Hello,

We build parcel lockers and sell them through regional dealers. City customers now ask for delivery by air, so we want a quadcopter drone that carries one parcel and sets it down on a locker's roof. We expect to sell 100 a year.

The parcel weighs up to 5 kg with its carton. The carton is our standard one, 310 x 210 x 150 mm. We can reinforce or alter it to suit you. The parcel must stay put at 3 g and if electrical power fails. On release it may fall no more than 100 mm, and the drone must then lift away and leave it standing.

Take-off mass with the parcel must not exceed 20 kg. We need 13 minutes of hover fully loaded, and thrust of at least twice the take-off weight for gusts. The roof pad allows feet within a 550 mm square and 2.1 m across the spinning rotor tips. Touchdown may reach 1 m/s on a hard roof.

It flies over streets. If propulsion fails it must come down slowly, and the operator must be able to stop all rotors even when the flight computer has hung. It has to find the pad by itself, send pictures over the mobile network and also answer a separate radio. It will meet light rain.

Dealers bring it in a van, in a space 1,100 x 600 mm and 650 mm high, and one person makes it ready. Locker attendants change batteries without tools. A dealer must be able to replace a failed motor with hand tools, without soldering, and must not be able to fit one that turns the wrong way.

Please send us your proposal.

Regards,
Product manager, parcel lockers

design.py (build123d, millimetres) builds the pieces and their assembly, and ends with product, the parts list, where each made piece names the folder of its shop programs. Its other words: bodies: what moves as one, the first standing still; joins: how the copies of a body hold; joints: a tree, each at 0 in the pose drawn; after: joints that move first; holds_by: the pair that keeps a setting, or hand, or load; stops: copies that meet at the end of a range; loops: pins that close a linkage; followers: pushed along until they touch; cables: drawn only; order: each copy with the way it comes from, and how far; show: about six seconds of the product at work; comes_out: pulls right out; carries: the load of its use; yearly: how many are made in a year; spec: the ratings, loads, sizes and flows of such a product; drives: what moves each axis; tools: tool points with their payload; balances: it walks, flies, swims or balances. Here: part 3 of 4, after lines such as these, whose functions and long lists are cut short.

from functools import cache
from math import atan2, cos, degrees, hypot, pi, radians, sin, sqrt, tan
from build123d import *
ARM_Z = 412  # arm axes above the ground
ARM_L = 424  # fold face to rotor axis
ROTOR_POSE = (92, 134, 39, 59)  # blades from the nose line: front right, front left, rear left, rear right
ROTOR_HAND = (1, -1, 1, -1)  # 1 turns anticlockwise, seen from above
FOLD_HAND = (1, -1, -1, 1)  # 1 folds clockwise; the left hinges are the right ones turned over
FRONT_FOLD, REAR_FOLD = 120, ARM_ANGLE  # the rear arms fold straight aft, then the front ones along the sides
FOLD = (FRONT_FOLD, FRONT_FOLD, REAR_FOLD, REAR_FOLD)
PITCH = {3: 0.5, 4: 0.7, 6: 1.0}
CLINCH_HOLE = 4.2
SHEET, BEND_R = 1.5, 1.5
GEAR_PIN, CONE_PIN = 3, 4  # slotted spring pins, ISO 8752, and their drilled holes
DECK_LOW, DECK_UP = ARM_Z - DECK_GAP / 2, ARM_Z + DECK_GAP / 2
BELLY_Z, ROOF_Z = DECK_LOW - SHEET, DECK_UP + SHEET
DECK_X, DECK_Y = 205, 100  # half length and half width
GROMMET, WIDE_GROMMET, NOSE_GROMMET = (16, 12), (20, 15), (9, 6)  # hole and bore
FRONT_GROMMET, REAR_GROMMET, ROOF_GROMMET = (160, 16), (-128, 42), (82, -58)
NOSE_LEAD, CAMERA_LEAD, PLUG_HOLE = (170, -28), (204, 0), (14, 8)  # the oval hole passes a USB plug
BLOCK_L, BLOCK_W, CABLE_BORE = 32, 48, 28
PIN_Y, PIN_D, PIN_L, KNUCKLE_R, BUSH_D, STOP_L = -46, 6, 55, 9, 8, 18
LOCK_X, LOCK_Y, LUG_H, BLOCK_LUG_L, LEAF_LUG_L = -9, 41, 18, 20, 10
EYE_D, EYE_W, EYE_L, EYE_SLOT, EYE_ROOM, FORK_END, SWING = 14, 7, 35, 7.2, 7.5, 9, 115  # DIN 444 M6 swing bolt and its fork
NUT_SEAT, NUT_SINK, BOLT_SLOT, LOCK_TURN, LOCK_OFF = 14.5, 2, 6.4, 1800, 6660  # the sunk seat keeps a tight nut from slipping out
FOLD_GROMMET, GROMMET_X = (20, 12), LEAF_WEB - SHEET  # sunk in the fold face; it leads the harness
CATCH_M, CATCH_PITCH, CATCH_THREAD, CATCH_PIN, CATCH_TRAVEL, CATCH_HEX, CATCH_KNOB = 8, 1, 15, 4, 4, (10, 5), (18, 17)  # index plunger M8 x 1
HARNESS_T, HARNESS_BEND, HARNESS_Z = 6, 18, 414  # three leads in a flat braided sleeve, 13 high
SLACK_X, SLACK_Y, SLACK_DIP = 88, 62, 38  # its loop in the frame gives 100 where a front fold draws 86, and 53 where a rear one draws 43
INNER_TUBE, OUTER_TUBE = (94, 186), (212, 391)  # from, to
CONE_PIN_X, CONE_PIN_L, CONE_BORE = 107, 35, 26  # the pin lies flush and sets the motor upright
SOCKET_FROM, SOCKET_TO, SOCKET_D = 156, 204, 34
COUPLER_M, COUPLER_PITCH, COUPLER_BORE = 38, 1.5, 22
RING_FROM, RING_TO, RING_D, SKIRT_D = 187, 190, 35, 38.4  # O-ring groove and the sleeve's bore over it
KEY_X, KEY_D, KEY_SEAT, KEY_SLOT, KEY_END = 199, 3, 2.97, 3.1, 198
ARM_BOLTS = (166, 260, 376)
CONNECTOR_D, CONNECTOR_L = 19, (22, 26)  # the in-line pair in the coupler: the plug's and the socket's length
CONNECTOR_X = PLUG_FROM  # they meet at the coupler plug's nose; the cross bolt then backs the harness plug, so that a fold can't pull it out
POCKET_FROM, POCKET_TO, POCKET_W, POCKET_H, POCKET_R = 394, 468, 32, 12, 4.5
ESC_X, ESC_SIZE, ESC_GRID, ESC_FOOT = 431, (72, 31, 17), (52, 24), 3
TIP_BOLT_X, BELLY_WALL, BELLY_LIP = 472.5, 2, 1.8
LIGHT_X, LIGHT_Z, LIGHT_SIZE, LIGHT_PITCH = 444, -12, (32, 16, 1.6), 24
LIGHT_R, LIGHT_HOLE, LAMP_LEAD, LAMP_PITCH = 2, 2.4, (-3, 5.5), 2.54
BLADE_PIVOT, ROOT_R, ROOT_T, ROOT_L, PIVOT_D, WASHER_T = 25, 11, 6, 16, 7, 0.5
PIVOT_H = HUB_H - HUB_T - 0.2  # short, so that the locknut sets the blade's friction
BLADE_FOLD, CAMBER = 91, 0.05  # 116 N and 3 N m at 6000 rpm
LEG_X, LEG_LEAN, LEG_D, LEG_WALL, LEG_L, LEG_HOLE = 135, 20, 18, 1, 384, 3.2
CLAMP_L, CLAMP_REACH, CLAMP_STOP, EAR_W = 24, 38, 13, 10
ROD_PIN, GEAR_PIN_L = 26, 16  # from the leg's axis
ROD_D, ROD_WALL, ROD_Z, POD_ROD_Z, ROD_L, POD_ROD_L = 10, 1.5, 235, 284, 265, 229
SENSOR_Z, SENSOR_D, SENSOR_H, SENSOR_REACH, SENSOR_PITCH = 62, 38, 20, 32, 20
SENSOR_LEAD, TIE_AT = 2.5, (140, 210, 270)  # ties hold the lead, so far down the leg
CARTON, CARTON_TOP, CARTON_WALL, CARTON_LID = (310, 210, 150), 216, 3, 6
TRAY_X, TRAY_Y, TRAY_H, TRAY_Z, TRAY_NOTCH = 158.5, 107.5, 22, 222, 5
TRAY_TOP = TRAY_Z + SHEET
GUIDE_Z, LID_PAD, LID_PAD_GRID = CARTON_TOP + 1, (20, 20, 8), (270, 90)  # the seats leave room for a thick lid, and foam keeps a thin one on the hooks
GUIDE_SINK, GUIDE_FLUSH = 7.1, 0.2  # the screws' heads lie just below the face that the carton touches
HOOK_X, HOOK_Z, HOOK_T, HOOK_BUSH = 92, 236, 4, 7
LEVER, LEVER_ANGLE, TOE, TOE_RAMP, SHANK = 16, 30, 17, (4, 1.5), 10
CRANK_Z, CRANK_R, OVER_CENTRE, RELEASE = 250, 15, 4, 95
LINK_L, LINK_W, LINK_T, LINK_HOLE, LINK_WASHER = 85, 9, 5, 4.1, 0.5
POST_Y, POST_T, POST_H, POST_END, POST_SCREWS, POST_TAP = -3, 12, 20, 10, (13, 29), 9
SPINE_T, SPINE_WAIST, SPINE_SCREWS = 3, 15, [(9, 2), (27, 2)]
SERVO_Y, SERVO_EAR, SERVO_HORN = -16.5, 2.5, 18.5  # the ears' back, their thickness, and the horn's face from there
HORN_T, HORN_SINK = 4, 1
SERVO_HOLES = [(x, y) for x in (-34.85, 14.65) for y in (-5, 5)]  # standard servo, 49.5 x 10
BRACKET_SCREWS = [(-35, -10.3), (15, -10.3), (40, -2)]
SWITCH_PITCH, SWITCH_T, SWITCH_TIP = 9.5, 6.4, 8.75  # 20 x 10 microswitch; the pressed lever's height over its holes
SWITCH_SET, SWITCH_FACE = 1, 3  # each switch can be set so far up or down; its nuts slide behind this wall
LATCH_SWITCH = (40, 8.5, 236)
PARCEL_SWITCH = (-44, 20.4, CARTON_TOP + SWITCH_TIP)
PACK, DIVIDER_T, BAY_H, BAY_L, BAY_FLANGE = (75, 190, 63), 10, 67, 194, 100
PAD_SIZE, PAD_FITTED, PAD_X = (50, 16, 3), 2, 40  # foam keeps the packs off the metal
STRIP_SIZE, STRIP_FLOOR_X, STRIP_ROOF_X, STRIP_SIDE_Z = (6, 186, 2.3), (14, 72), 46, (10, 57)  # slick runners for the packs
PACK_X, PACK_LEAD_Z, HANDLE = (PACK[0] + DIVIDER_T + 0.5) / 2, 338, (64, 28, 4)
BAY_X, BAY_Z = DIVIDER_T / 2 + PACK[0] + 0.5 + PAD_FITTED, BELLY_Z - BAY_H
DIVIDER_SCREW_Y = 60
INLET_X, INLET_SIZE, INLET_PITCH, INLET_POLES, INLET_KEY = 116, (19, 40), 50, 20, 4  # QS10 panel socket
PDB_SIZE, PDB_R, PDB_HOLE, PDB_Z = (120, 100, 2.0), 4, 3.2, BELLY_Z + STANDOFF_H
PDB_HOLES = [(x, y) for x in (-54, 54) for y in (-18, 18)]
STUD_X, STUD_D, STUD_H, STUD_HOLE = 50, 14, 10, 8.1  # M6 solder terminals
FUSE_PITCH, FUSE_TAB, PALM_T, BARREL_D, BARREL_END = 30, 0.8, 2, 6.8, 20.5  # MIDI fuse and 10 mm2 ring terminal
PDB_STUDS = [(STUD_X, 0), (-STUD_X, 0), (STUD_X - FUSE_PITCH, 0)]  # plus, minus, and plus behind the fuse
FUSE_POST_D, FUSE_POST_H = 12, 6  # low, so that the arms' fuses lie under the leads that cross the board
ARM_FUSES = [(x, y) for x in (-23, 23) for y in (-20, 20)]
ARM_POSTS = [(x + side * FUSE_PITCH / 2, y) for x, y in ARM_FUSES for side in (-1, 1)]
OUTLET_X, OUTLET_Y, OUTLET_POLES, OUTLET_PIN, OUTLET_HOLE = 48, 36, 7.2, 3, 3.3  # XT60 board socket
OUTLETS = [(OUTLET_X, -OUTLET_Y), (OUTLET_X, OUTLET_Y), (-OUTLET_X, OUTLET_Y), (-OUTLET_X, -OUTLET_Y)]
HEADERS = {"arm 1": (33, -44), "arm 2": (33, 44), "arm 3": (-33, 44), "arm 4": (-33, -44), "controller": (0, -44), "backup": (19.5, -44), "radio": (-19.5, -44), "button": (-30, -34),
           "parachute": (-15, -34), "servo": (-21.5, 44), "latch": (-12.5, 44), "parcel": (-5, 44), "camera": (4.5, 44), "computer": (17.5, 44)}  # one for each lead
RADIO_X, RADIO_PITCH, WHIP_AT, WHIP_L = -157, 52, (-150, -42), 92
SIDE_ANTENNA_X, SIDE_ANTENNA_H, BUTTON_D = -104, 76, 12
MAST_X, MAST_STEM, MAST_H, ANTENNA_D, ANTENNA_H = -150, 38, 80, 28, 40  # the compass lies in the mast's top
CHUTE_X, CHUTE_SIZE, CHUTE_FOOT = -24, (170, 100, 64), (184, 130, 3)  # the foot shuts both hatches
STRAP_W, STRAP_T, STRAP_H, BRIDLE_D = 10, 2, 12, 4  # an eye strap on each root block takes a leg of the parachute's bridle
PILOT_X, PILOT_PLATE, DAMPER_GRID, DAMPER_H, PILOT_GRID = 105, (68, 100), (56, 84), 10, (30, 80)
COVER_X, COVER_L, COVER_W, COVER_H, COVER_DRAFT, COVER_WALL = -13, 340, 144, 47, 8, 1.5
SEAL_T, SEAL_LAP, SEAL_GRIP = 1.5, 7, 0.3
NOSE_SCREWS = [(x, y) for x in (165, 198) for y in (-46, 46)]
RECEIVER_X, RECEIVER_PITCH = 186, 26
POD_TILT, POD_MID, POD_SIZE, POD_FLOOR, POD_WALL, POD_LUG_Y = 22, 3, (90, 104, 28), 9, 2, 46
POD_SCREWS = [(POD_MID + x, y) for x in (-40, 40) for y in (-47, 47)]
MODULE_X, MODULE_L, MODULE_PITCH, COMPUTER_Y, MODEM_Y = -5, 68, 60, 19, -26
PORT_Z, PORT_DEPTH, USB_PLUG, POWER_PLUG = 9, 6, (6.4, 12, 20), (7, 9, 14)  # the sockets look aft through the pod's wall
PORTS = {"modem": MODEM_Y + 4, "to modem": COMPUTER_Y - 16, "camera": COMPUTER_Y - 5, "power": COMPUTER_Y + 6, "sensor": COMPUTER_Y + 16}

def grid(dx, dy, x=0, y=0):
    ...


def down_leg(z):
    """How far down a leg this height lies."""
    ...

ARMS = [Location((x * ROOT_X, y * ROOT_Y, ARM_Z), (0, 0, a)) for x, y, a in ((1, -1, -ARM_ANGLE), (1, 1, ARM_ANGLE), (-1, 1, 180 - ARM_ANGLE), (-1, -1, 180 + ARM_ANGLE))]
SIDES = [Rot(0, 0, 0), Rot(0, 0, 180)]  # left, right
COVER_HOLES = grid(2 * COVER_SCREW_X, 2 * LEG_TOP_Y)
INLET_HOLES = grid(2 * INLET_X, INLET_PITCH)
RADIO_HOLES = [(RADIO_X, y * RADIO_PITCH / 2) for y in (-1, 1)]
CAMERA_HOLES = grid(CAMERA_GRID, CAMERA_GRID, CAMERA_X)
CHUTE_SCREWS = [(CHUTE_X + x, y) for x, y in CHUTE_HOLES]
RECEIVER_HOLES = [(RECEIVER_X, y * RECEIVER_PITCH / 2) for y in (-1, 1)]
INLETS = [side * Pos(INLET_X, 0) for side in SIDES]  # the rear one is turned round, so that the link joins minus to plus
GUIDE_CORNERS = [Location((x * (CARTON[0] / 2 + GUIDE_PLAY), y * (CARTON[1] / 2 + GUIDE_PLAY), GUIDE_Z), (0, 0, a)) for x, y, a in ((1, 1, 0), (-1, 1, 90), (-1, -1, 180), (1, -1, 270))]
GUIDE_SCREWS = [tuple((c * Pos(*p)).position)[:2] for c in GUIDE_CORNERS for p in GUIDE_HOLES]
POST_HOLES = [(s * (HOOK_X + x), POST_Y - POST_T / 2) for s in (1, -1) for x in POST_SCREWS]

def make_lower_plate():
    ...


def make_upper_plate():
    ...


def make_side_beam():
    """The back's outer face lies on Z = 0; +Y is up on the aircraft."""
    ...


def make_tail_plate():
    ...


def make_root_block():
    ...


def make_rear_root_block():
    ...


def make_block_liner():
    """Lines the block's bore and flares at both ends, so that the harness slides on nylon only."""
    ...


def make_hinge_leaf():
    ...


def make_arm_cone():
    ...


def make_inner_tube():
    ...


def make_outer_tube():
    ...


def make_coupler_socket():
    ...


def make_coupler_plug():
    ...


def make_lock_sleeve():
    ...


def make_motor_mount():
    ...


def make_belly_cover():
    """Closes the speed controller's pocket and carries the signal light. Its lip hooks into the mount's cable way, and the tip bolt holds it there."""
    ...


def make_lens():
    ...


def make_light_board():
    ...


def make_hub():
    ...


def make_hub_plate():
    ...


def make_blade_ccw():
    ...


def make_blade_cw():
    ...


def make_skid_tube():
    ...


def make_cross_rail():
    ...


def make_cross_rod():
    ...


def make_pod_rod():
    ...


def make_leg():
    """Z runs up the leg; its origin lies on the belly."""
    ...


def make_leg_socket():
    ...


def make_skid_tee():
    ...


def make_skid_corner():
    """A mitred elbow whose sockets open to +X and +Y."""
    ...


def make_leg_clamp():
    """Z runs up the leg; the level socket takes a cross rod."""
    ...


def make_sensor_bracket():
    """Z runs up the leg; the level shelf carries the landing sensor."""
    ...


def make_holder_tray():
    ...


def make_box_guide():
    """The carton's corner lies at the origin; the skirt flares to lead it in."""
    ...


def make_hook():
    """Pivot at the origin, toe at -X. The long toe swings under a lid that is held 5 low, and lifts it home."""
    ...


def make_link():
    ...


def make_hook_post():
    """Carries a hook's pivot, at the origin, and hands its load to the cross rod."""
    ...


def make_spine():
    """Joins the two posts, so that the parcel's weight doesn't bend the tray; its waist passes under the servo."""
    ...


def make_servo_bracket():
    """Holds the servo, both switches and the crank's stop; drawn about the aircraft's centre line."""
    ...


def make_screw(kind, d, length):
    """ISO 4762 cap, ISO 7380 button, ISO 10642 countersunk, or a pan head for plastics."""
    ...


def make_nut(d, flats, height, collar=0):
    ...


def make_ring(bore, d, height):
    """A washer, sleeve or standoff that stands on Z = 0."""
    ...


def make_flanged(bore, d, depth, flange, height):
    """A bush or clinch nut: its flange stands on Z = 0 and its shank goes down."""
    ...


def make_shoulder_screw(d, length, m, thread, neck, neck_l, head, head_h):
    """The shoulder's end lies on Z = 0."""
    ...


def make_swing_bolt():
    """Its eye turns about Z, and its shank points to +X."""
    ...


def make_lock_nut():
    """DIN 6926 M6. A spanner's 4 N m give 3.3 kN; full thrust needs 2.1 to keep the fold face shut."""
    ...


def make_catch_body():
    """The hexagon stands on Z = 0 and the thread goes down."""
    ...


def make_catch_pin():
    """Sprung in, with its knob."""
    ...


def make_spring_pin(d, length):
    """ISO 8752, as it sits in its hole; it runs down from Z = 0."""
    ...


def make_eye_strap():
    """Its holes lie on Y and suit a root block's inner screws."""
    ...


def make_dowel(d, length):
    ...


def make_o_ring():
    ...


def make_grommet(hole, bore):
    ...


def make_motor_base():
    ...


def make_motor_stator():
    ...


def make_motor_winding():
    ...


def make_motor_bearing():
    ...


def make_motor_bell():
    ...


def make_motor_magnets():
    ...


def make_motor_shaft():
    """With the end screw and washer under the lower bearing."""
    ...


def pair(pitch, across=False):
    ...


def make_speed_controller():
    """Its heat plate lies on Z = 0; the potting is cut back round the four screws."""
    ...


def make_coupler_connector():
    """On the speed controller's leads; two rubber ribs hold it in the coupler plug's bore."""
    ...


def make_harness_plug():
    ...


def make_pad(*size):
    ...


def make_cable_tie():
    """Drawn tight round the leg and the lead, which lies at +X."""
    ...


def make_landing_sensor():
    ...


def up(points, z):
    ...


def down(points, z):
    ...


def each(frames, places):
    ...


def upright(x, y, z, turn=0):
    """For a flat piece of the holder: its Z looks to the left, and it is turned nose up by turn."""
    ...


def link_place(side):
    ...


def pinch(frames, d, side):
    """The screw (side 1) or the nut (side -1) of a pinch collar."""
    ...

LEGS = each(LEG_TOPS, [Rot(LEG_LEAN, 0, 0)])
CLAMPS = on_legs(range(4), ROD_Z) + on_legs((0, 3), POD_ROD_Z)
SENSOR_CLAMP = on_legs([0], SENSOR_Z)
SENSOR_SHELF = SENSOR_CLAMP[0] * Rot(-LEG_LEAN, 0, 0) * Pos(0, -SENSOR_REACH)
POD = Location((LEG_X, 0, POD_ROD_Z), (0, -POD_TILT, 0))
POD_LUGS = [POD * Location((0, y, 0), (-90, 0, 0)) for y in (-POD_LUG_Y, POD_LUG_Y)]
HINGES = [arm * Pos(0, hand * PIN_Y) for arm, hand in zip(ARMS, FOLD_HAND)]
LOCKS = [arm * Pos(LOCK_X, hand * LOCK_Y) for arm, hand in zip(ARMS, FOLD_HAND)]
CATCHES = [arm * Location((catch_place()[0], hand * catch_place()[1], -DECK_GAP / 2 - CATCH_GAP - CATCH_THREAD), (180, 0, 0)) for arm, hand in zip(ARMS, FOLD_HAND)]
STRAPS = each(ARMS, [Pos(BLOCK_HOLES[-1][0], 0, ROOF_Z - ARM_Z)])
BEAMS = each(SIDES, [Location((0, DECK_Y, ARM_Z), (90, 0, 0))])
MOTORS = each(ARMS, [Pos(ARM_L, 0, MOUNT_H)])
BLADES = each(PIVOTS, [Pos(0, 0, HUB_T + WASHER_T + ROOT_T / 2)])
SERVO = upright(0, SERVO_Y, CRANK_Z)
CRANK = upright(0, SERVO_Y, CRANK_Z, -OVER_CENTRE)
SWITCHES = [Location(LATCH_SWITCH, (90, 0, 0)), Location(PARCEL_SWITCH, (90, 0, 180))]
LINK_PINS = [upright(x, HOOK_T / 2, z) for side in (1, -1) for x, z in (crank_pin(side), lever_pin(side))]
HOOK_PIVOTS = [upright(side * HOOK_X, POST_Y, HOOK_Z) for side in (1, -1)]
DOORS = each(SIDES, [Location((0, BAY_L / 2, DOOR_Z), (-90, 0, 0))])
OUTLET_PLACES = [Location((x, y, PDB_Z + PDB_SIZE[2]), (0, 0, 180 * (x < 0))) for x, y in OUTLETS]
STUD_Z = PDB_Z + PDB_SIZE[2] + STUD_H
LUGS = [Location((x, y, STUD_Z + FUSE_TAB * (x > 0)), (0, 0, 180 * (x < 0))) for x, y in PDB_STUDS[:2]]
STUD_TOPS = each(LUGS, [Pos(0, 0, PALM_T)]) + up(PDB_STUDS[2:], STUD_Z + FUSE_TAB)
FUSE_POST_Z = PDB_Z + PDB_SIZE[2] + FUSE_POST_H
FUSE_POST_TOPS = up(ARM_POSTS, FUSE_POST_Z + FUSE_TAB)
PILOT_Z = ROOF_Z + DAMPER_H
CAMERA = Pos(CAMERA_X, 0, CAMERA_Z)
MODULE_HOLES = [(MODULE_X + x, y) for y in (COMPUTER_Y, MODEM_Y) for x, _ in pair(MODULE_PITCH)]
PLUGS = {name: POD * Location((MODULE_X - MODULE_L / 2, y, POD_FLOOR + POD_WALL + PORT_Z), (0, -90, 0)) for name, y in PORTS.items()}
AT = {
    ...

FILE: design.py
    "Clamp nut": pinch(CLAMPS + SENSOR_CLAMP, LEG_D, -1) + pinch(POD_LUGS, ROD_D, -1),
    "Cross rod": [upright(x, 0, ROD_Z) for x in (LEG_X, -LEG_X)],
    "Pod rod": [upright(LEG_X, 0, POD_ROD_Z)],
    "Sensor bracket": SENSOR_CLAMP,
    "Landing sensor": [SENSOR_SHELF * Rot(180, 0, 0)],
    "Sensor screw": each([SENSOR_SHELF], up(pair(SENSOR_PITCH), 4)),
    "Cable tie": [LEGS[0] * Location((0, 0, -at), (0, 0, 180)) for at in TIE_AT],
    "Holder tray": [Pos(0, 0, TRAY_Z)],
    "Box guide": GUIDE_CORNERS,
    "Guide screw": down(GUIDE_SCREWS, GUIDE_Z + GUIDE_FLUSH),
    "Guide nut": up(GUIDE_SCREWS, TRAY_TOP),
    "Lid pad": down(grid(*LID_PAD_GRID), TRAY_Z),
    "Hook post": [side * Location((HOOK_X, y * (POST_Y - POST_T / 2), HOOK_Z), (90, 0, 0)) for side, y in zip(SIDES, (1, -1))],
    "Post screw": down(POST_HOLES, TRAY_Z),
    "Spine": [Location((0, POST_Y - POST_T, TRAY_TOP), (90, 0, 0))],
    "Spine screw": [Location((side * (HOOK_X + x), POST_Y - POST_T - SPINE_T, HOOK_Z + z), (90, 0, 0)) for side in (1, -1) for x, z in SPINE_SCREWS],
    "Hook": [side * Location((HOOK_X, HOOK_T / 2, HOOK_Z), (90, 0, 0)) for side in SIDES],
    "Hook bush": each(HOOK_PIVOTS, down([(0, 0)], 1)),
    "Hook washer": each(HOOK_PIVOTS, [Pos(0, 0, 1.2 + HOOK_T)]),
    "Hook pivot": HOOK_PIVOTS,
    "Link": [link_place(1), link_place(-1)],
    "Link pin": LINK_PINS,
    "Link washer": LINK_PINS,
    "Link nut": each(LINK_PINS, down([(0, 0)], -HOOK_T)),
    "Servo bracket": [Pos(0, 0)],
    "Bracket screw": down(BRACKET_SCREWS, TRAY_Z),
    "Servo case": [SERVO],
    "Servo output": [CRANK],
    "Servo horn": [CRANK],
    "Horn screw": [CRANK * Pos(0, 0, SERVO_HORN - HORN_SINK)],
    "Servo screw": each([SERVO], down(SERVO_HOLES, 0)),
    "Switch case": SWITCHES,
    "Switch lever": SWITCHES,
    "Switch screw": each(SWITCHES, down(pair(SWITCH_PITCH), 0)),
    "Switch nut": each(SWITCHES, [Location((x, y, SWITCH_T + SWITCH_FACE), (0, 0, 90)) for x, y in pair(SWITCH_PITCH)]),
    "Carton": [Pos(0, 0, CARTON_TOP)],
    "Battery tray": [Pos(0, 0, BAY_Z)],
    "Divider": [Pos(0, 0, BAY_Z)],
    "Divider screw": down(pair(2 * DIVIDER_SCREW_Y, True), BAY_Z - SHEET),
    "Door insert": DOORS,
    "Battery": up(pair(2 * PACK_X), BAY_Z + PAD_FITTED),
    "Battery door": DOORS,
    "Bay pad": each(DOORS, down(pair(2 * PAD_X), 0)),
    "Bay strip": (down(pair(2 * STRIP_ROOF_X), BELLY_Z) + each(SIDES, up([(x, 0) for x in STRIP_FLOOR_X], BAY_Z))
                  + each(SIDES, [Location((-BAY_X, 0, BAY_Z + z), (0, 90, 0)) for z in STRIP_SIDE_Z])),
    "Door knob": each(DOORS, [Pos(0, 0, SHEET)]),
    "Battery socket": each(INLETS, [Pos(0, 0, DECK_LOW)]),
    "Battery plug": each(INLETS, [Pos(0, 0, DECK_LOW - 9)]),
    "Belly unit screw": down(INLET_HOLES + RADIO_HOLES, BELLY_Z) + up(CAMERA_HOLES, DECK_LOW),
    "Board standoff": up(PDB_HOLES, BELLY_Z),
    "Distribution board": [Pos(0, 0, PDB_Z)],
    "Board screw": up(PDB_HOLES, PDB_Z + PDB_SIZE[2]),
    "Arm socket": OUTLET_PLACES,
    "Arm plug": OUTLET_PLACES,
    "Board terminal": up(PDB_STUDS, STUD_Z - STUD_H),
    "Main fuse": [Pos(STUD_X - FUSE_PITCH / 2, 0, STUD_Z)],
    "Arm terminal": up(ARM_POSTS, FUSE_POST_Z - FUSE_POST_H),
    "Arm fuse": up(ARM_FUSES, FUSE_POST_Z),
    "Cable lug": LUGS,
    "Terminal washer": STUD_TOPS + FUSE_POST_TOPS,
    "Terminal screw": each(STUD_TOPS, [Pos(0, 0, 1.6)]),
    "Fuse screw": each(FUSE_POST_TOPS, [Pos(0, 0, 1.6)]),
    "Radio": [Pos(RADIO_X, 0, DECK_LOW)],
    "Whip antenna": down([WHIP_AT], BELLY_Z),
    "Side antenna": each(BEAMS, [Location((SIDE_ANTENNA_X, 0, 0), (0, 180, 0))]),
    "Antenna nut": up([WHIP_AT], DECK_LOW) + each(BEAMS, [Pos(SIDE_ANTENNA_X, 0, SHEET)]),
    "Arming button": [Location((-DECK_X, 0, ARM_Z), (0, -90, 0))],
    "Button nut": [Location((SHEET - DECK_X, 0, ARM_Z), (0, 90, 0))],
    "Compass": [Pos(MAST_X, 0, ROOF_Z)],
    "Satellite antenna": [Pos(MAST_X, 0, ROOF_Z + MAST_H)],
    "Mast nut": down([(MAST_X, 0)], DECK_UP),
    "Parachute": [Pos(CHUTE_X, 0, ROOF_Z)],
    "Parachute screw": up(CHUTE_SCREWS, ROOF_Z + CHUTE_FOOT[2]),
    "Damper": up(grid(*DAMPER_GRID, PILOT_X), ROOF_Z),
    "Controller plate": [Pos(PILOT_X, 0, PILOT_Z)],
    "Flight controller": [Pos(PILOT_X, 0, PILOT_Z + SHEET)],
    "Roof unit screw": down(grid(*DAMPER_GRID, PILOT_X) + RECEIVER_HOLES, DECK_UP) + down(grid(*PILOT_GRID, PILOT_X), PILOT_Z) + up(grid(*DAMPER_GRID, PILOT_X), PILOT_Z + SHEET),
    "Receiver": [Pos(RECEIVER_X, 0, ROOF_Z)],
    "Nose": [Pos(0, 0, ROOF_Z)],
    "Nose screw": down(NOSE_SCREWS, DECK_UP),
    "Cover": [Pos(0, 0, ROOF_Z)],
    "Cover seal": [Pos(0, 0, ROOF_Z + COVER_H - COVER_WALL - SEAL_T)],
    "Cover washer": up(COVER_HOLES, ROOF_Z + COVER_WALL),
    "Cover screw": up(COVER_HOLES, ROOF_Z + COVER_WALL + 0.5),
    "Camera base": [CAMERA],
    "Camera yoke": [CAMERA],
    "Camera ball": [CAMERA],
    "Pod": [POD],
    "Pod lid": [POD * Pos(0, 0, POD_FLOOR + POD_SIZE[2])],
    "Lid screw": each([POD], up(POD_SCREWS, POD_FLOOR + POD_SIZE[2] + POD_WALL)),
    "Computer": [POD * Pos(MODULE_X, COMPUTER_Y, POD_FLOOR + POD_WALL)],
    "Modem": [POD * Pos(MODULE_X, MODEM_Y, POD_FLOOR + POD_WALL)],
    "Module screw": each([POD], down(MODULE_HOLES, POD_FLOOR)),
    "USB plug": [place for name, place in PLUGS.items() if name != "power"],
    "Computer plug": [PLUGS["power"]],
}


def copies(name, shape):
    return [place * shape for place in AT[name]]


def names(name, *numbers):
    """Names of these copies of a piece, or of all."""
    return [f"{name}-{n}" for n in numbers or range(1, len(AT[name]) + 1)]


def share(name, k, parts=4):
    """The numbers of the copies that belong to arm, leg or side k."""
    count = len(AT[name]) // parts
    return range(k * count + 1, (k + 1) * count + 1)


def shares(k, *pieces, parts=4):
    return [copy for name in pieces for copy in names(name, *share(name, k, parts))]


def block_name(k):
    return (names("Root block") + names("Rear root block"))[k]


def blade_name(k, j):
    return f"Blade {'CCW' if ROTOR_HAND[k] > 0 else 'CW'}-{k // 2 * 2 + j + 1}"


def place_of(copy):
    name, _, number = copy.rpartition("-")
    return AT[name][int(number) - 1]


def way(place, direction=(0, 0, 1)):
    return [round(v, 6) for v in (place * Pos(*direction)).position - place.position]


def spot(place, *point):
    return [round(v, 3) for v in (place * Pos(*point)).position]


# ---- Order of assembly
def put(copy_names, direction=(0, 0, 1), travel=30):
    """A step for each copy, which comes from that direction of its own."""
    return [{"put": [copy], "from": way(place_of(copy), direction), "travel": travel} for copy in copy_names]


def unit(copy_names, direction, travel):
    return [{"put": copy_names, "from": direction, "travel": travel}]


def group(name, first, steps, direction, travel):
    """Built aside on its first copy, then brought in."""
    return [{"group": name, "steps": [{"put": [first]}] + steps}] + unit(["@" + name], direction, travel)


OUT, BACK, BELOW, ABOVE, LEFT, RIGHT = (1, 0, 0), (-1, 0, 0), (0, 0, -1), (0, 0, 1), (0, 1, 0), (0, -1, 0)


def gear_side(side):
    steps = []
    for k, end in ((2 * side, OUT), (2 * side + 1, BACK)):
        clamps = [k + 1] + {0: [5], 3: [6]}.get(k, [])
        steps += put(shares(k, "Skid tee"), end, 130)
        steps += unit(shares(k, "Skid corner"), way(LEGS[k], end), 40) + put(names("Gear pin", k + 1, k + 5), travel=22)
        steps += put(shares(k, "Leg"), travel=50) + put(shares(k, "Tee bolt", "Tee nut"), travel=35)
        if k == 0:
            steps += put(names("Sensor bracket"), travel=380) + put(names("Landing sensor") + names("Sensor screw"), travel=15)
        steps += put(names("Leg clamp", *clamps), travel=190) + put(names("Clamp pin", *clamps))
        clamps += [7] * (k == 0)
        steps += put(names("Clamp bolt", *clamps) + names("Clamp nut", *clamps), travel=20)
        steps += unit(shares(k, "Leg socket"), way(LEGS[k]), 40) + put(shares(k, "Locating screw", "Pinch screw"), travel=25)
    return group(("left gear", "right gear")[side], f"Skid tube-{side + 1}", steps, LEFT, 60)

def holder_steps():
    drive = unit(["Servo case-1", "Servo output-1"], (0, -1, 0), 40) + put(names("Servo screw") + names("Servo horn") + names("Horn screw"), travel=20)
    for k in range(2):
        drive += [step for nut in shares(k, "Switch nut", parts=2) for step in unit([nut], ABOVE, 10)]
        drive += unit(shares(k, "Switch case", "Switch lever", parts=2), LEFT, 20) + put(shares(k, "Switch screw", parts=2), travel=20)
    steps = put(names("Box guide"), BELOW) + put(names("Guide screw") + names("Guide nut") + names("Lid pad"), travel=15) + put(names("Hook post"), LEFT) + put(names("Post screw"), travel=12)
    steps += put(names("Spine"), LEFT) + put(names("Spine screw"), travel=12)
    steps += group("release drive", "Servo bracket-1", drive, ABOVE, 30) + put(names("Bracket screw"), travel=15)
    steps += put(names("Carton"), BELOW)
    for n, side in ((1, 1), (2, -1)):
        steps += [{"group": f"hook {n}", "steps": [{"put": [f"Hook-{n}"]}, *put([f"Hook bush-{n}"], travel=10)]}, {"put": [f"@hook {n}"], "path": [[side * (TOE + 2), 0, 0], [0, 0, 50]]}]
    steps += put(names("Hook washer") + names("Hook pivot"), travel=20) + [step for nut in names("Link nut") for step in unit([nut], ABOVE, 20)]
    return steps + put(names("Link washer") + names("Link") + names("Link pin"), travel=20)


def channel_steps(name, first, nuts, inward, direction):
    steps = [{"put": [nut], "path": [way(place_of(nut), (0, 0, 4)), [25 * v for v in inward]]} for nut in names("Clinch nut", *nuts)]
    return group(name, first, steps, direction, 30)


def lower_deck_steps():
    steps = put(names("Board standoff"), BELOW, 15) + put(names("Grommet", 1) + names("Front grommet") + names("Bay strip", 1, 2), travel=10)
    for k in range(4):
        steps += group(f"root {k + 1}", block_name(k), put(shares(k, "Hinge bush"), travel=12) + put(shares(k, "Swing bolt"), OUT, 20)
                       + put(shares(k, "Swing pin"), travel=22) + put(shares(k, "Block liner"), BACK, 40), ABOVE, 20)
    steps += put(names("Deck screw", *range(1, 17)), travel=15)
    steps += channel_steps("left beam", "Side beam-1", (2, 4, 7, 8, 9, 22, 24), (0, -1, 0), ABOVE) + channel_steps("right beam", "Side beam-2", (1, 3, 10, 11, 12, 21, 23), LEFT, ABOVE)
    steps += channel_steps("tail", "Tail plate-1", (5, 6, 13, 14), OUT, ABOVE) + put(names("Arming button") + names("Button nut"), travel=22)
    bay = put(names("Divider"), travel=70) + put(names("Divider screw") + names("Door insert"), travel=15)
    steps += group("battery bay", "Battery tray-1", put(names("Bay strip", *range(3, 11)), travel=8) + bay, BELOW, 30) + put(names("Beam screw", *range(1, 7)), travel=12)
    steps += put(names("Battery socket") + names("Radio") + names("Whip antenna") + names("Side antenna") + names("Antenna nut"), travel=20)
    steps += unit(["Camera base-1", "Camera yoke-1", "Camera ball-1"], BELOW, 20) + put(names("Belly unit screw"), travel=12)
    return steps


def power_steps():
    """Through the hatch in the upper plate, as in service."""
    steps = group("power board", "Distribution board-1", put(names("Arm socket") + names("Board terminal") + names("Arm terminal"), travel=15), ABOVE, 45) + put(names("Board screw"), travel=12)
    steps += [{"put": [plug], "path": [way(place_of(plug), move) for move in ((8, 0, 0), (0, 0, 12), (-22, 0, 0), (0, 0, 40))]} for plug in names("Arm plug")] + put(names("Main fuse") + names("Arm fuse"))
    steps += [{"put": [lug], "path": [way(place_of(lug), move) for move in ((0, 0, 7), (-12, 0, 0), (0, 0, 40))]} for lug in names("Cable lug")]
    steps += put(names("Terminal washer") + names("Terminal screw") + names("Fuse screw"), travel=35)
    return steps + put(names("Parachute") + names("Parachute screw"), travel=20)


def upper_deck_steps():
    controller = put(names("Flight controller")) + put(names("Roof unit screw", 7, 8, 9, 10), travel=12)
    return (put(names("Clinch nut", *range(15, 21)) + names("Grommet", 2) + names("Nose grommet") + names("Damper") + names("Receiver") + names("Roof unit screw", *range(1, 7)), travel=15)
            + group("controller", "Controller plate-1", controller, ABOVE, 20) + put(names("Roof unit screw", 11, 12, 13, 14), travel=12)
            + put(names("Compass") + names("Mast nut") + names("Satellite antenna"), travel=20)
            + put(names("Nose"), travel=50) + put(names("Nose screw"), travel=15))


def arm_steps(k):
    """The harness plug comes in with the coupler plug, after the cross pin and the first bolt."""
    out, n = way(ARMS[k], OUT), k + 1
    nuts, bolts = shares(k, "Arm nut"), shares(k, "Coupler bolt", "Mount bolt")
    belly = put(shares(k, "Lens"), travel=8) + put(shares(k, "Light board"), BELOW, 20) + put(shares(k, "Light screw"), travel=20)
    coupler = put(shares(k, "Key pin"), travel=10) + put(shares(k, "Coupler connector"), BACK, 40) + put(shares(k, "Harness plug"), BACK, 20)
    steps = put(shares(k, "Fold grommet"), travel=10) + put(shares(k, "Arm cone"), OUT) + put(shares(k, "Cone screw"), travel=10)
    steps += put(shares(k, "Inner tube"), OUT, 50) + put(shares(k, "Cone pin"), travel=40)
    steps += put(shares(k, "Coupler socket"), OUT, 50) + put(shares(k, "Sleeve O-ring"), travel=25) + put(bolts[:1] + nuts[:1], travel=45)
    steps += group(f"coupler {n}", f"Coupler plug-{n}", coupler, out, 42) + put(shares(k, "Lock sleeve"), OUT, 100)
    steps += put(shares(k, "Outer tube"), OUT, 70) + put(bolts[1:2] + nuts[1:2], travel=45)
    steps += put(shares(k, "Motor mount"), OUT, 50) + put(bolts[2:3] + nuts[2:3], travel=55)
    steps += unit(shares(k, *MOTOR_PARTS), ABOVE, 20) + put(shares(k, "Motor screw", "Speed controller", "Controller bolt"), travel=30)
    steps += [{"group": f"belly {n}", "steps": [{"put": [f"Belly cover-{n}"]}, *belly]}, {"put": [f"@belly {n}"], "path": [way(ARMS[k], (BELLY_LIP + 0.5, 0, 0)), [0, 0, -20]]}]
    steps += put(bolts[3:] + nuts[3:], travel=55)
    return (group(f"arm {n}", f"Hinge leaf-{n}", steps, out, 40) + put(shares(k, "Hinge bolt", "Hinge washer", "Hinge nut"), travel=70) + put(shares(k, "Lock nut"), travel=25)
            + group(f"catch {n}", f"Catch nut-{n}", unit(shares(k, "Catch body", "Catch pin"), BELOW, 20), BELOW, 20))


def propeller_parts(k):
    return shares(k, *HUB_PARTS) + [blade_name(k, 0), blade_name(k, 1)]


def door_steps(k):
    pads = put(shares(k, "Bay pad", parts=2), travel=10)
    return group(f"door {k + 1}", f"Battery door-{k + 1}", pads, way(DOORS[k]), 15) + put([f"Door knob-{k + 1}"], travel=15)


MOTOR_PARTS = ("Motor base", "Motor stator", "Motor winding", "Motor bearing", "Motor bell", "Motor magnets", "Motor shaft")
HUB_PARTS = ("Hub", "Hub plate", "Blade bolt", "Blade sleeve", "Blade washer", "Blade nut")
POD_STEPS = put(names("Computer") + names("Modem"), travel=35) + put(names("Module screw") + names("Pod lid") + names("Lid screw") + names("USB plug") + names("Computer plug"), travel=15)
ORDER = (gear_side(1) + unit(names("Cross rail") + names("Cross rod") + names("Pod rod"), LEFT, 40) + put(names("Gear pin", 11, 12, 15, 16, 18), travel=22)
         + group("holder", "Holder tray-1", holder_steps(), LEFT, 280) + group("pod", "Pod-1", POD_STEPS, LEFT, 200)
         + put(names("Clamp bolt", 8, 9) + names("Clamp nut", 8, 9), travel=20) + gear_side(0) + put(names("Gear pin", 9, 10, 13, 14, 17), travel=22)
         + group("lower deck", "Lower plate-1", lower_deck_steps(), ABOVE, 120) + put(names("Socket screw"), travel=50)
         + [step for k in range(4) for step in arm_steps(k)]
         + group("upper deck", "Upper plate-1", upper_deck_steps(), ABOVE, 60)
         + put(names("Eye strap") + names("Strap screw") + names("Deck screw", *range(17, 25)) + names("Beam screw", *range(7, 15)), travel=15)
         + power_steps() + [{"put": [tie], "in_place": "tied"} for tie in names("Cable tie")]
         + group("cover", "Cover-1", put(names("Cover seal"), BELOW, 60), ABOVE, 130) + put(names("Cover washer") + names("Cover screw"), travel=12)
         + [step for k in range(4) for step in unit(propeller_parts(k), ABOVE, 20) + put(shares(k, "Hub screw"), travel=25)]
         + put(names("Battery"), LEFT, 220) + door_steps(0) + door_steps(1)
         + [{"put": [plug], "path": [[0, 0, -10], [-12 * side, 0, 0], [0, 150, 0]]} for plug, side in zip(names("Battery plug"), (1, -1))])


# ---- Cables
BLACK_LEAD = "black silicone"


def lead(d, finish, *stops):
    """Each stop is a point and a direction on the frame, or has a body's name before them."""
    return {"d": d, "finish": finish, "through": [list(stop) if len(stop) == 3 else ["frame", *stop] for stop in stops]}


def header(name):
    """A lead leaves its plug on the power board."""
    return (*HEADERS[name], PDB_Z + PDB_SIZE[2]), ABOVE


def arm_cables(k):
    arm, body, out = ARMS[k], f"arm {k + 1}", way(ARMS[k], OUT)
    outlet, r, aside = OUTLET_PLACES[k], HARNESS_BEND, -HARNESS_T
    sx, sy = (1 if v > 0 else -1 for v in OUTLETS[k])

    def deck(x, y, z, *direction):
        """A stop as it lies in the frame's front left quarter."""
        return (sx * x, sy * y, z), (sx * direction[0], sy * direction[1], direction[2])

    def along(x, y=0, z=0, direction=OUT):
        return body, spot(arm, x, y, z), way(arm, direction)

    # The coupler's cross bolt holds the harness by its plug, so that a fold draws it out of its loop in the frame, and pushes it back through the liner
    loop = [(0, SLACK_Y - 6, LEFT), (0, SLACK_Y, LEFT), (r, SLACK_Y + r, OUT), (2 * r, SLACK_Y, RIGHT)]
    loop += [(2 * r, SLACK_DIP, RIGHT), (3 * r, SLACK_DIP - r, OUT), (4 * r, SLACK_DIP, LEFT)] if k < 2 else [(3 * r, SLACK_Y - r, OUT)]
    sleeve = [deck(SLACK_X + x, y, HARNESS_Z, *direction) for x, y, direction in loop]
    in_block = [(spot(arm, x, 0, z), out) for x, z in ((-46 if k < 2 else -60, HARNESS_Z - ARM_Z), (-BLOCK_L / 2, 0))]
    cables = [lead(HARNESS_T, "black braid", *sleeve, *in_block, along(GROMMET_X), along(INNER_TUBE[0], aside), along(CONNECTOR_X - CONNECTOR_L[0], aside))]
    cables += [lead(4.4, colour, (spot(outlet, 24, y * OUTLET_POLES / 2, 4.25), way(outlet, OUT)), deck(SLACK_X, SLACK_Y - 6, HARNESS_Z + 2 * y * sx * sy, *LEFT))
               for y, colour in ((1, "red silicone"), (-1, "black silicone"))]
    cables.append(lead(3, BLACK_LEAD, header(body), deck(33, 44, 413, *ABOVE), deck(43, 44, 423, *OUT), deck(66, 41, 419, 1, 0, -0.3), deck(SLACK_X, SLACK_Y - 6, HARNESS_Z, *LEFT)))

    start, esc, lamp = CONNECTOR_X + CONNECTOR_L[1], ESC_X - ESC_SIZE[0] / 2, POCKET_H - ESC_SIZE[2]
    cables += [lead(d, colour, along(start, y, z), along(ARM_BOLTS[1], y, z), along(esc, y, z))
               for d, colour, y, z in ((4.4, "red silicone", -4.6, 4.8), (4.4, "black silicone", -4.6, 0.2), (3, BLACK_LEAD, -4.6, -3.6))]
    cables += [lead(3.5, BLACK_LEAD, along(esc + ESC_SIZE[0], y, -2.6), along(490, y, -6.5), along(504, y, 7.5, ABOVE), along(490, y, 21.5, BACK), along(ARM_L + 33.5, y, 21.5, BACK))
               for y in (-11, -7.4, 9)]
    return cables + [lead(1.2, f"{colour} silicone", *(along(LIGHT_X + LAMP_LEAD[0] + x, LAMP_LEAD[1], z, BELOW) for z in (lamp, LIGHT_Z + LIGHT_SIZE[2])))
                     for (x, _), colour in zip(pair(LAMP_PITCH), ("black", "red"))]


def battery_cables():
    """Both packs are alike: red leaves on the nose side and goes to the plug's keyed pole."""
    cables, pole, cups, end, under = [], INLET_POLES / 2, DECK_LOW + 9, PACK[1] / 2, DECK_LOW + 3.5
    for s, inlet, lug in zip((1, -1), INLETS, LUGS):
        for colour, beside, key in (("red", 3.5, -pole), ("black", -3.5, pole)):
            x, y = s * PACK_X + beside, spot(inlet, 0, key)[1]
            z, bow = PACK_LEAD_Z + 0.4 * y, (INLET_X - abs(x)) / 2
            cables.append(lead(6.5, f"{colour} silicone", ((x, end, PACK_LEAD_Z), LEFT), ((x + s * bow, end + bow + (y > 0) * 4, (PACK_LEAD_Z + z) / 2), (s, 0, 0)), ((s * INLET_X, end - 10, z), RIGHT),
                               ((s * INLET_X, y + DECK_LOW - 30 - z, z), RIGHT), ((s * INLET_X, y, DECK_LOW - 30), ABOVE)))
        cables.append(lead(6.5, "red silicone" if s > 0 else "black silicone", ((s * (INLET_X - 4.5), -pole, cups), (-s, 0, 0)), (spot(lug, BARREL_END, 0, BARREL_D / 2), (-s, 0, 0))))
    link = [(INLET_X - 4.5, pole, cups), (70, 4, under), (-70, 4, under), (4.5 - INLET_X, pole, cups)]  # front minus to rear plus, under the board
    return cables + [lead(6.5, "black silicone", *((point, BACK) for point in link))]


def signal_cables():
    """No lead crosses the hatch, except those that unplug from the board; all pass over or under the arms' loops."""
    (fx, fy), (rx, ry), (gx, gy), (nx, ny) = FRONT_GROMMET, REAR_GROMMET, ROOF_GROMMET, NOSE_LEAD
    floor, roof, lid, tied = DECK_LOW + 7, DECK_UP - 6, POD_FLOOR + POD_SIZE[2] + POD_WALL + 2, (LEG_D + SENSOR_LEAD) / 2
    tied_on = [(spot(LEGS[0], -x, 0, -at), way(LEGS[0], BELOW)) for at, x in sorted([(at, tied) for at in TIE_AT] + [(down_leg(ROD_Z) + end, 13.6) for end in (-CLAMP_L / 2, CLAMP_L / 2)])]

    def to_controller(x, y, socket):
        """Up through the roof's grommet and down into a socket of the flight controller."""
        (x0, y0), (x1, y1) = (gx + x, gy + y), (PILOT_X + socket[0], socket[1])
        return [((x0, y0, DECK_UP), ABOVE), ((x0, y0, ROOF_Z + 26), ABOVE), (((x0 + x1) / 2, (y0 + y1) / 2, ROOF_Z + 41), (x1 - x0, y1 - y0, 0)), ((x1, y1, PILOT_Z + SHEET + 13.3), BELOW)]

    def to_floor(name, lane, side):
        """From a header over the board's left edge, to run forward or aft on the lower plate."""
        x, y = HEADERS[name]
        return [header(name), ((x, y, 413), ABOVE), ((x, (y + lane) / 2, 413 + (lane - y) / 2), LEFT), ((x, lane, 411), BELOW), ((x + 11 * side, lane, floor), (side, 0, 0))]

    def to_holder(name, lane, x, y):
        return [*to_floor(name, lane, -1), ((-60, lane, floor), BACK), ((rx + x + 10, ry + y, floor), BACK), ((rx + x, ry + y, floor - 10), BELOW), ((rx + x, ry + y, 290), BELOW)]

    def into_plug(name):
        return spot(PLUGS[name], 0, 0, (POWER_PLUG if name == "power" else USB_PLUG)[2]), way(PLUGS[name], BELOW)

    def to_pod(x, y, lane):
        """Down through the front grommet, aft over the pod's lid and round its rear edge."""
        rear = MODULE_X - MODULE_L / 2 - USB_PLUG[2]
        return [((fx + x, fy + y, floor - 10), BELOW), ((fx + x, fy + y, 375), BELOW), (spot(POD, 20, lane, lid), way(POD, BACK)), (spot(POD, rear, lane, lid), way(POD, BACK)),
                (spot(POD, rear - 11, lane, lid - 10.5), way(POD, BELOW))]

    leads = [
        (4.5, header("controller"), ((0, -44, 411), ABOVE), ((14, -50, roof), (1, -0.4, 0)), ((gx - 16, gy - 2, DECK_UP - 14), OUT), *to_controller(-2, -2, (0, -38))),
        (2.5, header("backup"), ((*HEADERS["backup"], 416), ABOVE), ((30, -49, roof + 1), (1, -0.1, 0)), ((gx - 11, gy + 3, DECK_UP - 9), OUT), *to_controller(-1.5, 2.8, (-12, -27))),
        (2.5, ((RECEIVER_X - 14, -18.5, ROOF_Z + 9), RIGHT), ((nx - 0.6, ny + 1.4, ROOF_Z), BELOW), ((nx - 10, ny + 1, roof - 2), (-1, -0.1, 0)), ((gx + 11, gy + 1, roof - 2), BACK), *to_controller(3, 1, (12, -38))),
        (3, ((MAST_X, 0, ROOF_Z - 8), BELOW), ((MAST_X + 2, -10, 415), (0.2, -1, 0)), ((-134, -46, roof + 1), (1, -1, 0)), ((-90, -72, roof + 1), OUT), ((100, -72, roof + 1), OUT),
         ((nx - 7, ny - 9, roof - 4), (1, 1, 0)), ((nx + 0.6, ny - 1.2, ROOF_Z), ABOVE), ((RECEIVER_X - 10, -19, ROOF_Z + 11), LEFT)),
        (2.5, ((RADIO_X + 18, -24, floor + 3), OUT), ((-60, -23, 424), OUT), ((-27, -36, roof), (1, -1, 0)), ((*HEADERS["radio"], 415), BELOW), (header("radio")[0], BELOW)),
        (2, ((19 - DECK_X, 0, ARM_Z), OUT), ((-140, -16, 410), (1, -0.2, 0)), ((-90, -18, 417), OUT), ((-38, -30, roof - 4), (1, -0.5, 0)), ((*HEADERS["button"], 414), BELOW), (header("button")[0], BELOW)),
        (2.5, ((24, -22, ROOF_Z), BELOW), ((14, -24, roof - 2), BACK), ((-6, -30, roof - 2), (-1, -0.4, 0)), ((*HEADERS["parachute"], 414), BELOW), (header("parachute")[0], BELOW)),
        (2, ((*WHIP_AT, BELLY_Z + 8), ABOVE), ((WHIP_AT[0], WHIP_AT[1] + 6, BELLY_Z + 14), LEFT), ((WHIP_AT[0], -32, BELLY_Z + 13.8), LEFT)),
        (2, ((SIDE_ANTENNA_X, DECK_Y - 8, ARM_Z), RIGHT), ((SIDE_ANTENNA_X, DECK_Y - 14, ARM_Z - 6), BELOW), ((SIDE_ANTENNA_X - 4, 76, floor - 2), (-0.6, -1, 0)), ((RADIO_X + 8, 52, floor - 2), (-1, -0.6, 0)),
         ((RADIO_X, 32, floor), RIGHT)),
        (2, ((-SIDE_ANTENNA_X, 8 - DECK_Y, ARM_Z), LEFT), ((-SIDE_ANTENNA_X, 14 - DECK_Y, ARM_Z - 6), BELOW), ((4 - SIDE_ANTENNA_X, -76, floor - 2), (0.6, 1, 0)), ((fx, fy - 14, floor - 2), LEFT),
         *to_pod(0, -4.5, MODEM_Y - 7), (spot(POD, MODULE_X - MODULE_L / 2 - USB_PLUG[2], MODEM_Y - 7, lid - 21), way(POD, OUT)), (spot(POD, MODULE_X - MODULE_L / 2, MODEM_Y - 7, lid - 21), way(POD, OUT))),
        (3, *to_holder("servo", 63.5, -0.5, -3), ((-122, 0, 264), RIGHT), ((-90, -58, 256), OUT), ((14, -64, CRANK_Z), OUT), ((26.5, -51.5, CRANK_Z), LEFT), ((10.1, SERVO_Y - 22.7, CRANK_Z), BACK)),
        (2, *to_holder("latch", 66.5, 2.5, 1.2), ((-100, 34, 256), OUT), ((16, 30, 232), OUT), ((LATCH_SWITCH[0] - 8, LATCH_SWITCH[1] - 1.6, LATCH_SWITCH[2] - 8), RIGHT)),
        (2, *to_holder("parcel", 70, -2, 3.5), ((-100, 26, 260), OUT), ((PARCEL_SWITCH[0] - 20, 18, 250), OUT), ((PARCEL_SWITCH[0] - 8, PARCEL_SWITCH[1] - 3.2, PARCEL_SWITCH[2] + 9.3), BELOW)),
        (3, *to_floor("computer", 63, 1), ((70, 58, floor), (1, -0.2, 0)), ((fx - 12, fy + 12, floor), (1, -1, 0)), *to_pod(-2.5, 3, PORTS["power"]), into_plug("power")),
        (3, *to_floor("camera", 67, 1), ((70, 63, floor), (1, -0.2, 0)), ((fx, 36, floor), (1, -0.5, 0)), ((CAMERA_LEAD[0] - 12, 5, floor + 1), (1, -0.6, 0)), ((CAMERA_LEAD[0] - 3, 0, BELLY_Z), BELOW)),
        (3, ((CAMERA_LEAD[0] + 3, 0, BELLY_Z), ABOVE), ((CAMERA_LEAD[0] - 9, -3, floor + 5), (-1, -0.1, 0)), ((fx + 13, fy - 6, floor), (-1, 0.6, 0)), *to_pod(3.5, 0, PORTS["camera"]), into_plug("camera")),
        (3, (into_plug("modem")[0], way(PLUGS["modem"])), (spot(PLUGS["modem"], 0, 12.5, USB_PLUG[2] + 12.5), LEFT), into_plug("to modem")),
        (SENSOR_LEAD, (into_plug("sensor")[0], way(PLUGS["sensor"])), (spot(PLUGS["sensor"], 0, 16, USB_PLUG[2] + 12), LEFT), ((112, 118, 276), (0.6, 1, 0)), *tied_on,
         (spot(LEGS[0], -10, -10, -298), way(LEGS[0], (0.2, -0.6, -1))), (spot(SENSOR_SHELF, 0, 0, 8), BELOW), (spot(SENSOR_SHELF, 0, 0, 0), BELOW)),
    ]
    return [lead(d, BLACK_LEAD, *stops) for d, *stops in leads]


def bridle():
    """From under the parachute's lid, over the cover, to an eye on each root block"""
    legs, top = [], ROOF_Z + COVER_H + BRIDLE_D
    for k, strap in enumerate(STRAPS):
        sx, sy = (1 if v > 0 else -1 for v in OUTLETS[k])
        edge = COVER_X + sx * (COVER_L / 2 - 24)
        legs.append(lead(BRIDLE_D, "black braid", ((CHUTE_X + sx * CHUTE_SIZE[0] / 2, sy * 36, top), (sx, 0, 0)), ((edge, sy * 55, top), (sx, sy * 0.6, 0)),
                         (spot(strap, -7, 0, 28), way(strap, (0.2, 0, -1))), (spot(strap, -3, 0, STRAP_H + STRAP_T), way(strap, (0.2, 0, -1)))))
    return legs


# ---- Joints
def unlocked(k):
    """What lets an arm fold: blades laid along it, nut and bolt out of the way, plunger drawn."""
    n = k + 1
    return {f"lock {n}": LOCK_TURN, f"swing {n}": SWING, f"catch {n}": CATCH_TRAVEL, f"rotor {n}": stow_turn(k), f"blade {n}a": 90, f"blade {n}b": -90}


def arm_joints(k):
    n, arm, hand = k + 1, ARMS[k], ROTOR_HAND[k]
    first = {**unlocked(3 - k), f"fold {4 - k}": REAR_FOLD} if k < 2 else {}  # a front arm follows the rear one on its side
    joints = [{"name": f"fold {n}", "type": "hinge", "on": "frame", "moves": f"arm {n}", "at": spot(HINGES[k], 0, 0), "axis": [0, 0, -FOLD_HAND[k]], "range": [0, FOLD[k]],
               "after": {**first, **unlocked(k)}, "holds_by": [f"Catch pin-{n}", block_name(k)]},
              {"name": f"catch {n}", "type": "slide", "on": f"arm {n}", "moves": f"catch {n}", "at": spot(CATCHES[k], 0, 0), "axis": BELOW, "range": [0, CATCH_TRAVEL],
               "holds_by": [f"Catch pin-{n}", f"Catch body-{n}"]},  # its spring and its stops lie inside the bought plunger
              {"name": f"swing {n}", "type": "hinge", "on": "frame", "moves": f"swing bolt {n}", "at": spot(LOCKS[k], 0, 0), "axis": [0, 0, FOLD_HAND[k]], "range": [0, SWING],
               "after": {f"lock {n}": LOCK_TURN}, "holds_by": [f"Lock nut-{n}", f"Hinge leaf-{n}"]},
              {"name": f"lock {n}", "type": "screw", "on": f"swing bolt {n}", "moves": f"lock nut {n}", "at": spot(LOCKS[k], 0, 0), "axis": way(arm, OUT), "pitch": PITCH[6], "range": [0, LOCK_OFF],
               "comes_out": True},
              {"name": f"rotor {n}", "type": "hinge", "on": f"arm {n}", "moves": f"rotor {n}", "at": spot(MOTORS[k], 0, 0), "axis": [0, 0, hand]}]
    return joints + [{"name": f"blade {n}{c}", "type": "hinge", "on": f"rotor {n}", "moves": f"blade {n}{c}", "at": spot(BLADES[2 * k + j], 0, 0), "axis": ABOVE, "range": [-BLADE_FOLD, BLADE_FOLD],
                      "holds_by": [f"Blade washer-{4 * k + 2 * j + 2}", blade_name(k, j)]} for j, c in enumerate("ab")]


def stow_turn(k):
    """Turns a rotor until its hub lies across the arm."""
    return ROTOR_HAND[k] * (round(ARMS[k].orientation.Z) + 90 - ROTOR_POSE[k]) % 360


def arm_bodies(k):
    n = k + 1
    fixed = ("Hinge leaf", "Hinge bolt", "Hinge washer", "Hinge nut", "Fold grommet", "Catch body", "Catch nut", "Arm cone", "Cone screw", "Cone pin", "Inner tube", "Outer tube", "Coupler socket",
             "Coupler plug", "Coupler connector", "Harness plug", "Lock sleeve", "Key pin", "Sleeve O-ring", "Coupler bolt", "Mount bolt", "Arm nut", "Motor mount", "Motor screw", "Speed controller",
             "Controller bolt", "Belly cover", "Lens", "Light board", "Light screw")
    return {f"arm {n}": shares(k, *fixed, *MOTOR_PARTS[:4]), f"swing bolt {n}": shares(k, "Swing bolt"), f"lock nut {n}": shares(k, "Lock nut"), f"catch {n}": shares(k, "Catch pin"),
            f"rotor {n}": shares(k, *MOTOR_PARTS[4:], *HUB_PARTS, "Hub screw"), f"blade {n}a": [blade_name(k, 0)], f"blade {n}b": [blade_name(k, 1)]}


def joined(how, first, second):
    return [[a, b, how] for a, b in zip(first, second, strict=True)]


def tapped(d, points, depth, z=0):
    return [{"male": False, "d": d, "pitch": PITCH[d], "from": [x, y, z], "to": [x, y, z + depth]} for x, y in points]


def stud(d, pitch, start, end):
    return [{"male": True, "d": d, "pitch": pitch, "from": [0, 0, start], "to": [0, 0, end]}]


def coupler_thread(male):
    return [{"male": male, "d": COUPLER_M, "pitch": COUPLER_PITCH, "from": [RING_TO + 1 - male, 0, 0], "to": [SOCKET_TO, 0, 0]}]


def made(name, material, finish, **more):
    return {name: {"folder": name.lower().replace(" ", "_"), "material": material, "finish": finish, **more}}


def bought(name, material, finish, grams, **more):
    return {"bought": name, "material": material, "finish": finish, "grams": grams, **more}


BAR, HARD, BENT, NYLON = "aluminium 6061-T6", "aluminium 7075-T6", "aluminium 5052-H32", "PA12"
BLACK, BRIGHT, BLACK_NYLON, WHITE = "black anodised", "clear anodised aluminium", "black plastic", "white plastic"
SCREW_FINISH = "black stainless steel"  # screws in tapped metal get threadlocker, unless they have a locknut, patch or spring washer
MOTOR = "brushless outrunner motor 6218, 150 KV, 50 V, 55 A peak, shaft 8"
SERVO_UNIT = "hobby servo standard 60 g, digital, 180 deg, 2 N m"
PROPELLER = "folding carbon propeller 24 x 8 with its hub, balanced, 7000 rpm, sold as a CW and CCW pair"
PLUNGER = "index plunger M8x1, pin 4, travel 4, with rest position"
SWITCH_UNIT = "sealed lever limit switch IP67, 20 x 10, 3 A"
CAMERA_UNIT = "ball gimbal camera with pan and tilt motors, USB, 12 V 5 W"

if __name__ == "__main__":
    assembly = Compound(children=[
        *copies("Lower plate", make_lower_plate()),  # Lower plate
        *copies("Upper plate", make_upper_plate()),  # Upper plate
        *copies("Side beam", make_side_beam()),  # Side beam
        *copies("Tail plate", make_tail_plate()),  # Tail plate
        *copies("Clinch nut", make_flanged(3, CLINCH_HOLE, 0.9, 6.3, 1.5)),  # Clinch nut
        *copies("Beam screw", make_screw("button", 3, 8)),  # Beam screw
        *copies("Deck screw", make_screw("button", 4, 10)),  # Deck screw
        *copies("Eye strap", make_eye_strap()),  # Eye strap
        *copies("Strap screw", make_screw("button", 4, 12)),  # Strap screw
        *copies("Grommet", make_grommet(*GROMMET)),  # Grommet
        *copies("Front grommet", make_grommet(*WIDE_GROMMET)),  # Front grommet
        *copies("Nose grommet", make_grommet(*NOSE_GROMMET)),  # Nose grommet
        *copies("Root block", make_root_block()),  # Root block
        *copies("Rear root block", make_rear_root_block()),  # Rear root block
        *copies("Block liner", make_block_liner()),  # Block liner
        *copies("Hinge bush", make_flanged(PIN_D + 0.05, BUSH_D, 7, 12, 1)),  # Hinge bush
        *copies("Hinge bolt", make_shoulder_screw(PIN_D, PIN_L, 5, 9.5, 3.86, 2.4, 10, 4.5)),  # Hinge bolt
        *copies("Hinge washer", make_ring(5.3, 10, 1)),  # Hinge washer
        *copies("Hinge nut", make_nut(5, 8, 4.7, 1.5)),  # Hinge nut
        *copies("Hinge leaf", make_hinge_leaf()),  # Hinge leaf
        *copies("Fold grommet", make_grommet(*FOLD_GROMMET)),  # Fold grommet
        *copies("Catch body", make_catch_body()),  # Catch body
        *copies("Catch pin", make_catch_pin()),  # Catch pin
        *copies("Catch nut", make_nut(CATCH_M, 13, 4)),  # Catch nut
        *copies("Swing bolt", make_swing_bolt()),  # Swing bolt
        *copies("Swing pin", make_dowel(PIN_D, LUG_H)),  # Swing pin
        *copies("Lock nut", make_lock_nut()),  # Lock nut
        *copies("Arm cone", make_arm_cone()),  # Arm cone
        *copies("Cone screw", make_screw("button", 3, 6)),  # Cone screw
        *copies("Cone pin", make_spring_pin(CONE_PIN, CONE_PIN_L)),  # Cone pin
        *copies("Inner tube", make_inner_tube()),  # Inner tube
        *copies("Outer tube", make_outer_tube()),  # Outer tube
        *copies("Coupler socket", make_coupler_socket()),  # Coupler socket
        *copies("Coupler plug", make_coupler_plug()),  # Coupler plug
        *copies("Coupler connector", make_coupler_connector()),  # Coupler connector
        *copies("Harness plug", make_harness_plug()),  # Harness plug
        *copies("Lock sleeve", make_lock_sleeve()),  # Lock sleeve
        *copies("Key pin", make_dowel(KEY_D, 6)),  # Key pin
        *copies("Sleeve O-ring", make_o_ring()),  # Sleeve O-ring
        *copies("Coupler bolt", make_screw("button", 4, 40)),  # Coupler bolt
        *copies("Mount bolt", make_screw("cap", 4, 50)),  # Mount bolt
        *copies("Arm nut", make_nut(4, 7, 3.2, 1.8)),  # Arm nut
        *copies("Motor mount", make_motor_mount()),  # Motor mount
        *copies("Motor screw", make_screw("cap", 4, 8)),  # Motor screw
        *copies("Speed controller", make_speed_controller()),  # Speed controller
        *copies("Controller bolt", make_screw("button", 3, 8)),  # Controller bolt
        *copies("Belly cover", make_belly_cover()),  # Belly cover
        *copies("Lens", make_lens()),  # Lens
        *copies("Light board", make_light_board()),  # Light board
        *copies("Light screw", make_screw("pan", 2.2, 6.5)),  # Light screw
        *copies("Motor base", make_motor_base()),  # Motor base
        *copies("Motor stator", make_motor_stator()),  # Motor stator
        *copies("Motor winding", make_motor_winding()),  # Motor winding
        *copies("Motor bearing", make_motor_bearing()),  # Motor bearing
        *copies("Motor bell", make_motor_bell()),  # Motor bell
        *copies("Motor magnets", make_motor_magnets()),  # Motor magnets
        *copies("Motor shaft", make_motor_shaft()),  # Motor shaft
        *copies("Hub", make_hub()),  # Hub
        *copies("Hub plate", make_hub_plate()),  # Hub plate
        *copies("Hub screw", make_screw("cap", 3, 18)),  # Hub screw
        *copies("Blade CCW", make_blade_ccw()),  # Blade CCW
        *copies("Blade CW", make_blade_cw()),  # Blade CW
        *copies("Blade bolt", make_screw("sunk", 4, 20)),  # Blade bolt
        *copies("Blade sleeve", make_ring(4.2, PIVOT_D, PIVOT_H)),  # Blade sleeve
        *copies("Blade washer", make_ring(PIVOT_D + 0.2, 18, WASHER_T)),  # Blade washer
        *copies("Blade nut", make_nut(4, 7, 3.2, 1.8)),  # Blade nut
        *copies("Leg socket", make_leg_socket()),  # Leg socket
        *copies("Socket screw", make_screw("button", 4, 10)),  # Socket screw
        *copies("Pinch screw", make_screw("cap", 4, 20)),  # Pinch screw
        *copies("Locating screw", make_screw("button", 3, 6)),  # Locating screw
        *copies("Leg", make_leg()),  # Leg
        *copies("Skid tee", make_skid_tee()),  # Skid tee
        *copies("Tee bolt", make_screw("button", 3, 30)),  # Tee bolt
        *copies("Tee nut", make_nut(3, 5.5, 2.4, 1.6)),  # Tee nut
        *copies("Skid tube", make_skid_tube()),  # Skid tube
        *copies("Cross rail", make_cross_rail()),  # Cross rail
        *copies("Skid corner", make_skid_corner()),  # Skid corner
        *copies("Gear pin", make_spring_pin(GEAR_PIN, GEAR_PIN_L)),  # Gear pin
        *copies("Clamp pin", make_spring_pin(GEAR_PIN, LEG_D + 6)),  # Clamp pin
        *copies("Leg clamp", make_leg_clamp()),  # Leg clamp
        *copies("Clamp bolt", make_screw("button", 3, 16)),  # Clamp bolt
        *copies("Clamp nut", make_nut(3, 5.5, 2.4, 1.6)),  # Clamp nut
        *copies("Cross rod", make_cross_rod()),  # Cross rod
        *copies("Pod rod", make_pod_rod()),  # Pod rod
        *copies("Sensor bracket", make_sensor_bracket()),  # Sensor bracket
        *copies("Landing sensor", make_landing_sensor()),  # Landing sensor
        *copies("Sensor screw", make_screw("button", 3, 8)),  # Sensor screw
        *copies("Cable tie", make_cable_tie()),  # Cable tie
        *copies("Holder tray", make_holder_tray()),  # Holder tray
        *copies("Box guide", make_box_guide()),  # Box guide
        *copies("Guide screw", make_screw("sunk", 3, 12)),  # Guide screw
        *copies("Guide nut", make_nut(3, 5.5, 2.4, 1.6)),  # Guide nut
        *copies("Lid pad", make_pad(*LID_PAD)),  # Lid pad
        *copies("Hook post", make_hook_post()),  # Hook post
        *copies("Post screw", make_screw("button", 3, 8)),  # Post screw

        *copies("Spine", make_spine()),  # Spine
        *copies("Spine screw", make_screw("button", 4, 8)),  # Spine screw
        *copies("Hook", make_hook()),  # Hook
        *copies("Hook bush", make_flanged(5.04, HOOK_BUSH, 4, 11, 1)),  # Hook bush
        *copies("Hook washer", make_ring(5.3, 10, 0.8)),  # Hook washer
        *copies("Hook pivot", make_shoulder_screw(5, 6, 4, 8, 3, 2, 9, 4)),  # Hook pivot
        *copies("Link", make_link()),  # Link
        *copies("Link pin", make_shoulder_screw(4, 6, 3, 7, 2.2, 1.5, 7, 3)),  # Link pin
        *copies("Link washer", make_ring(4.3, 9, LINK_WASHER)),  # Link washer
        *copies("Link nut", make_nut(3, 5.5, 1.5)),  # Link nut
        *copies("Servo bracket", make_servo_bracket()),  # Servo bracket
        *copies("Bracket screw", make_screw("pan", 2.9, 9.5)),  # Bracket screw
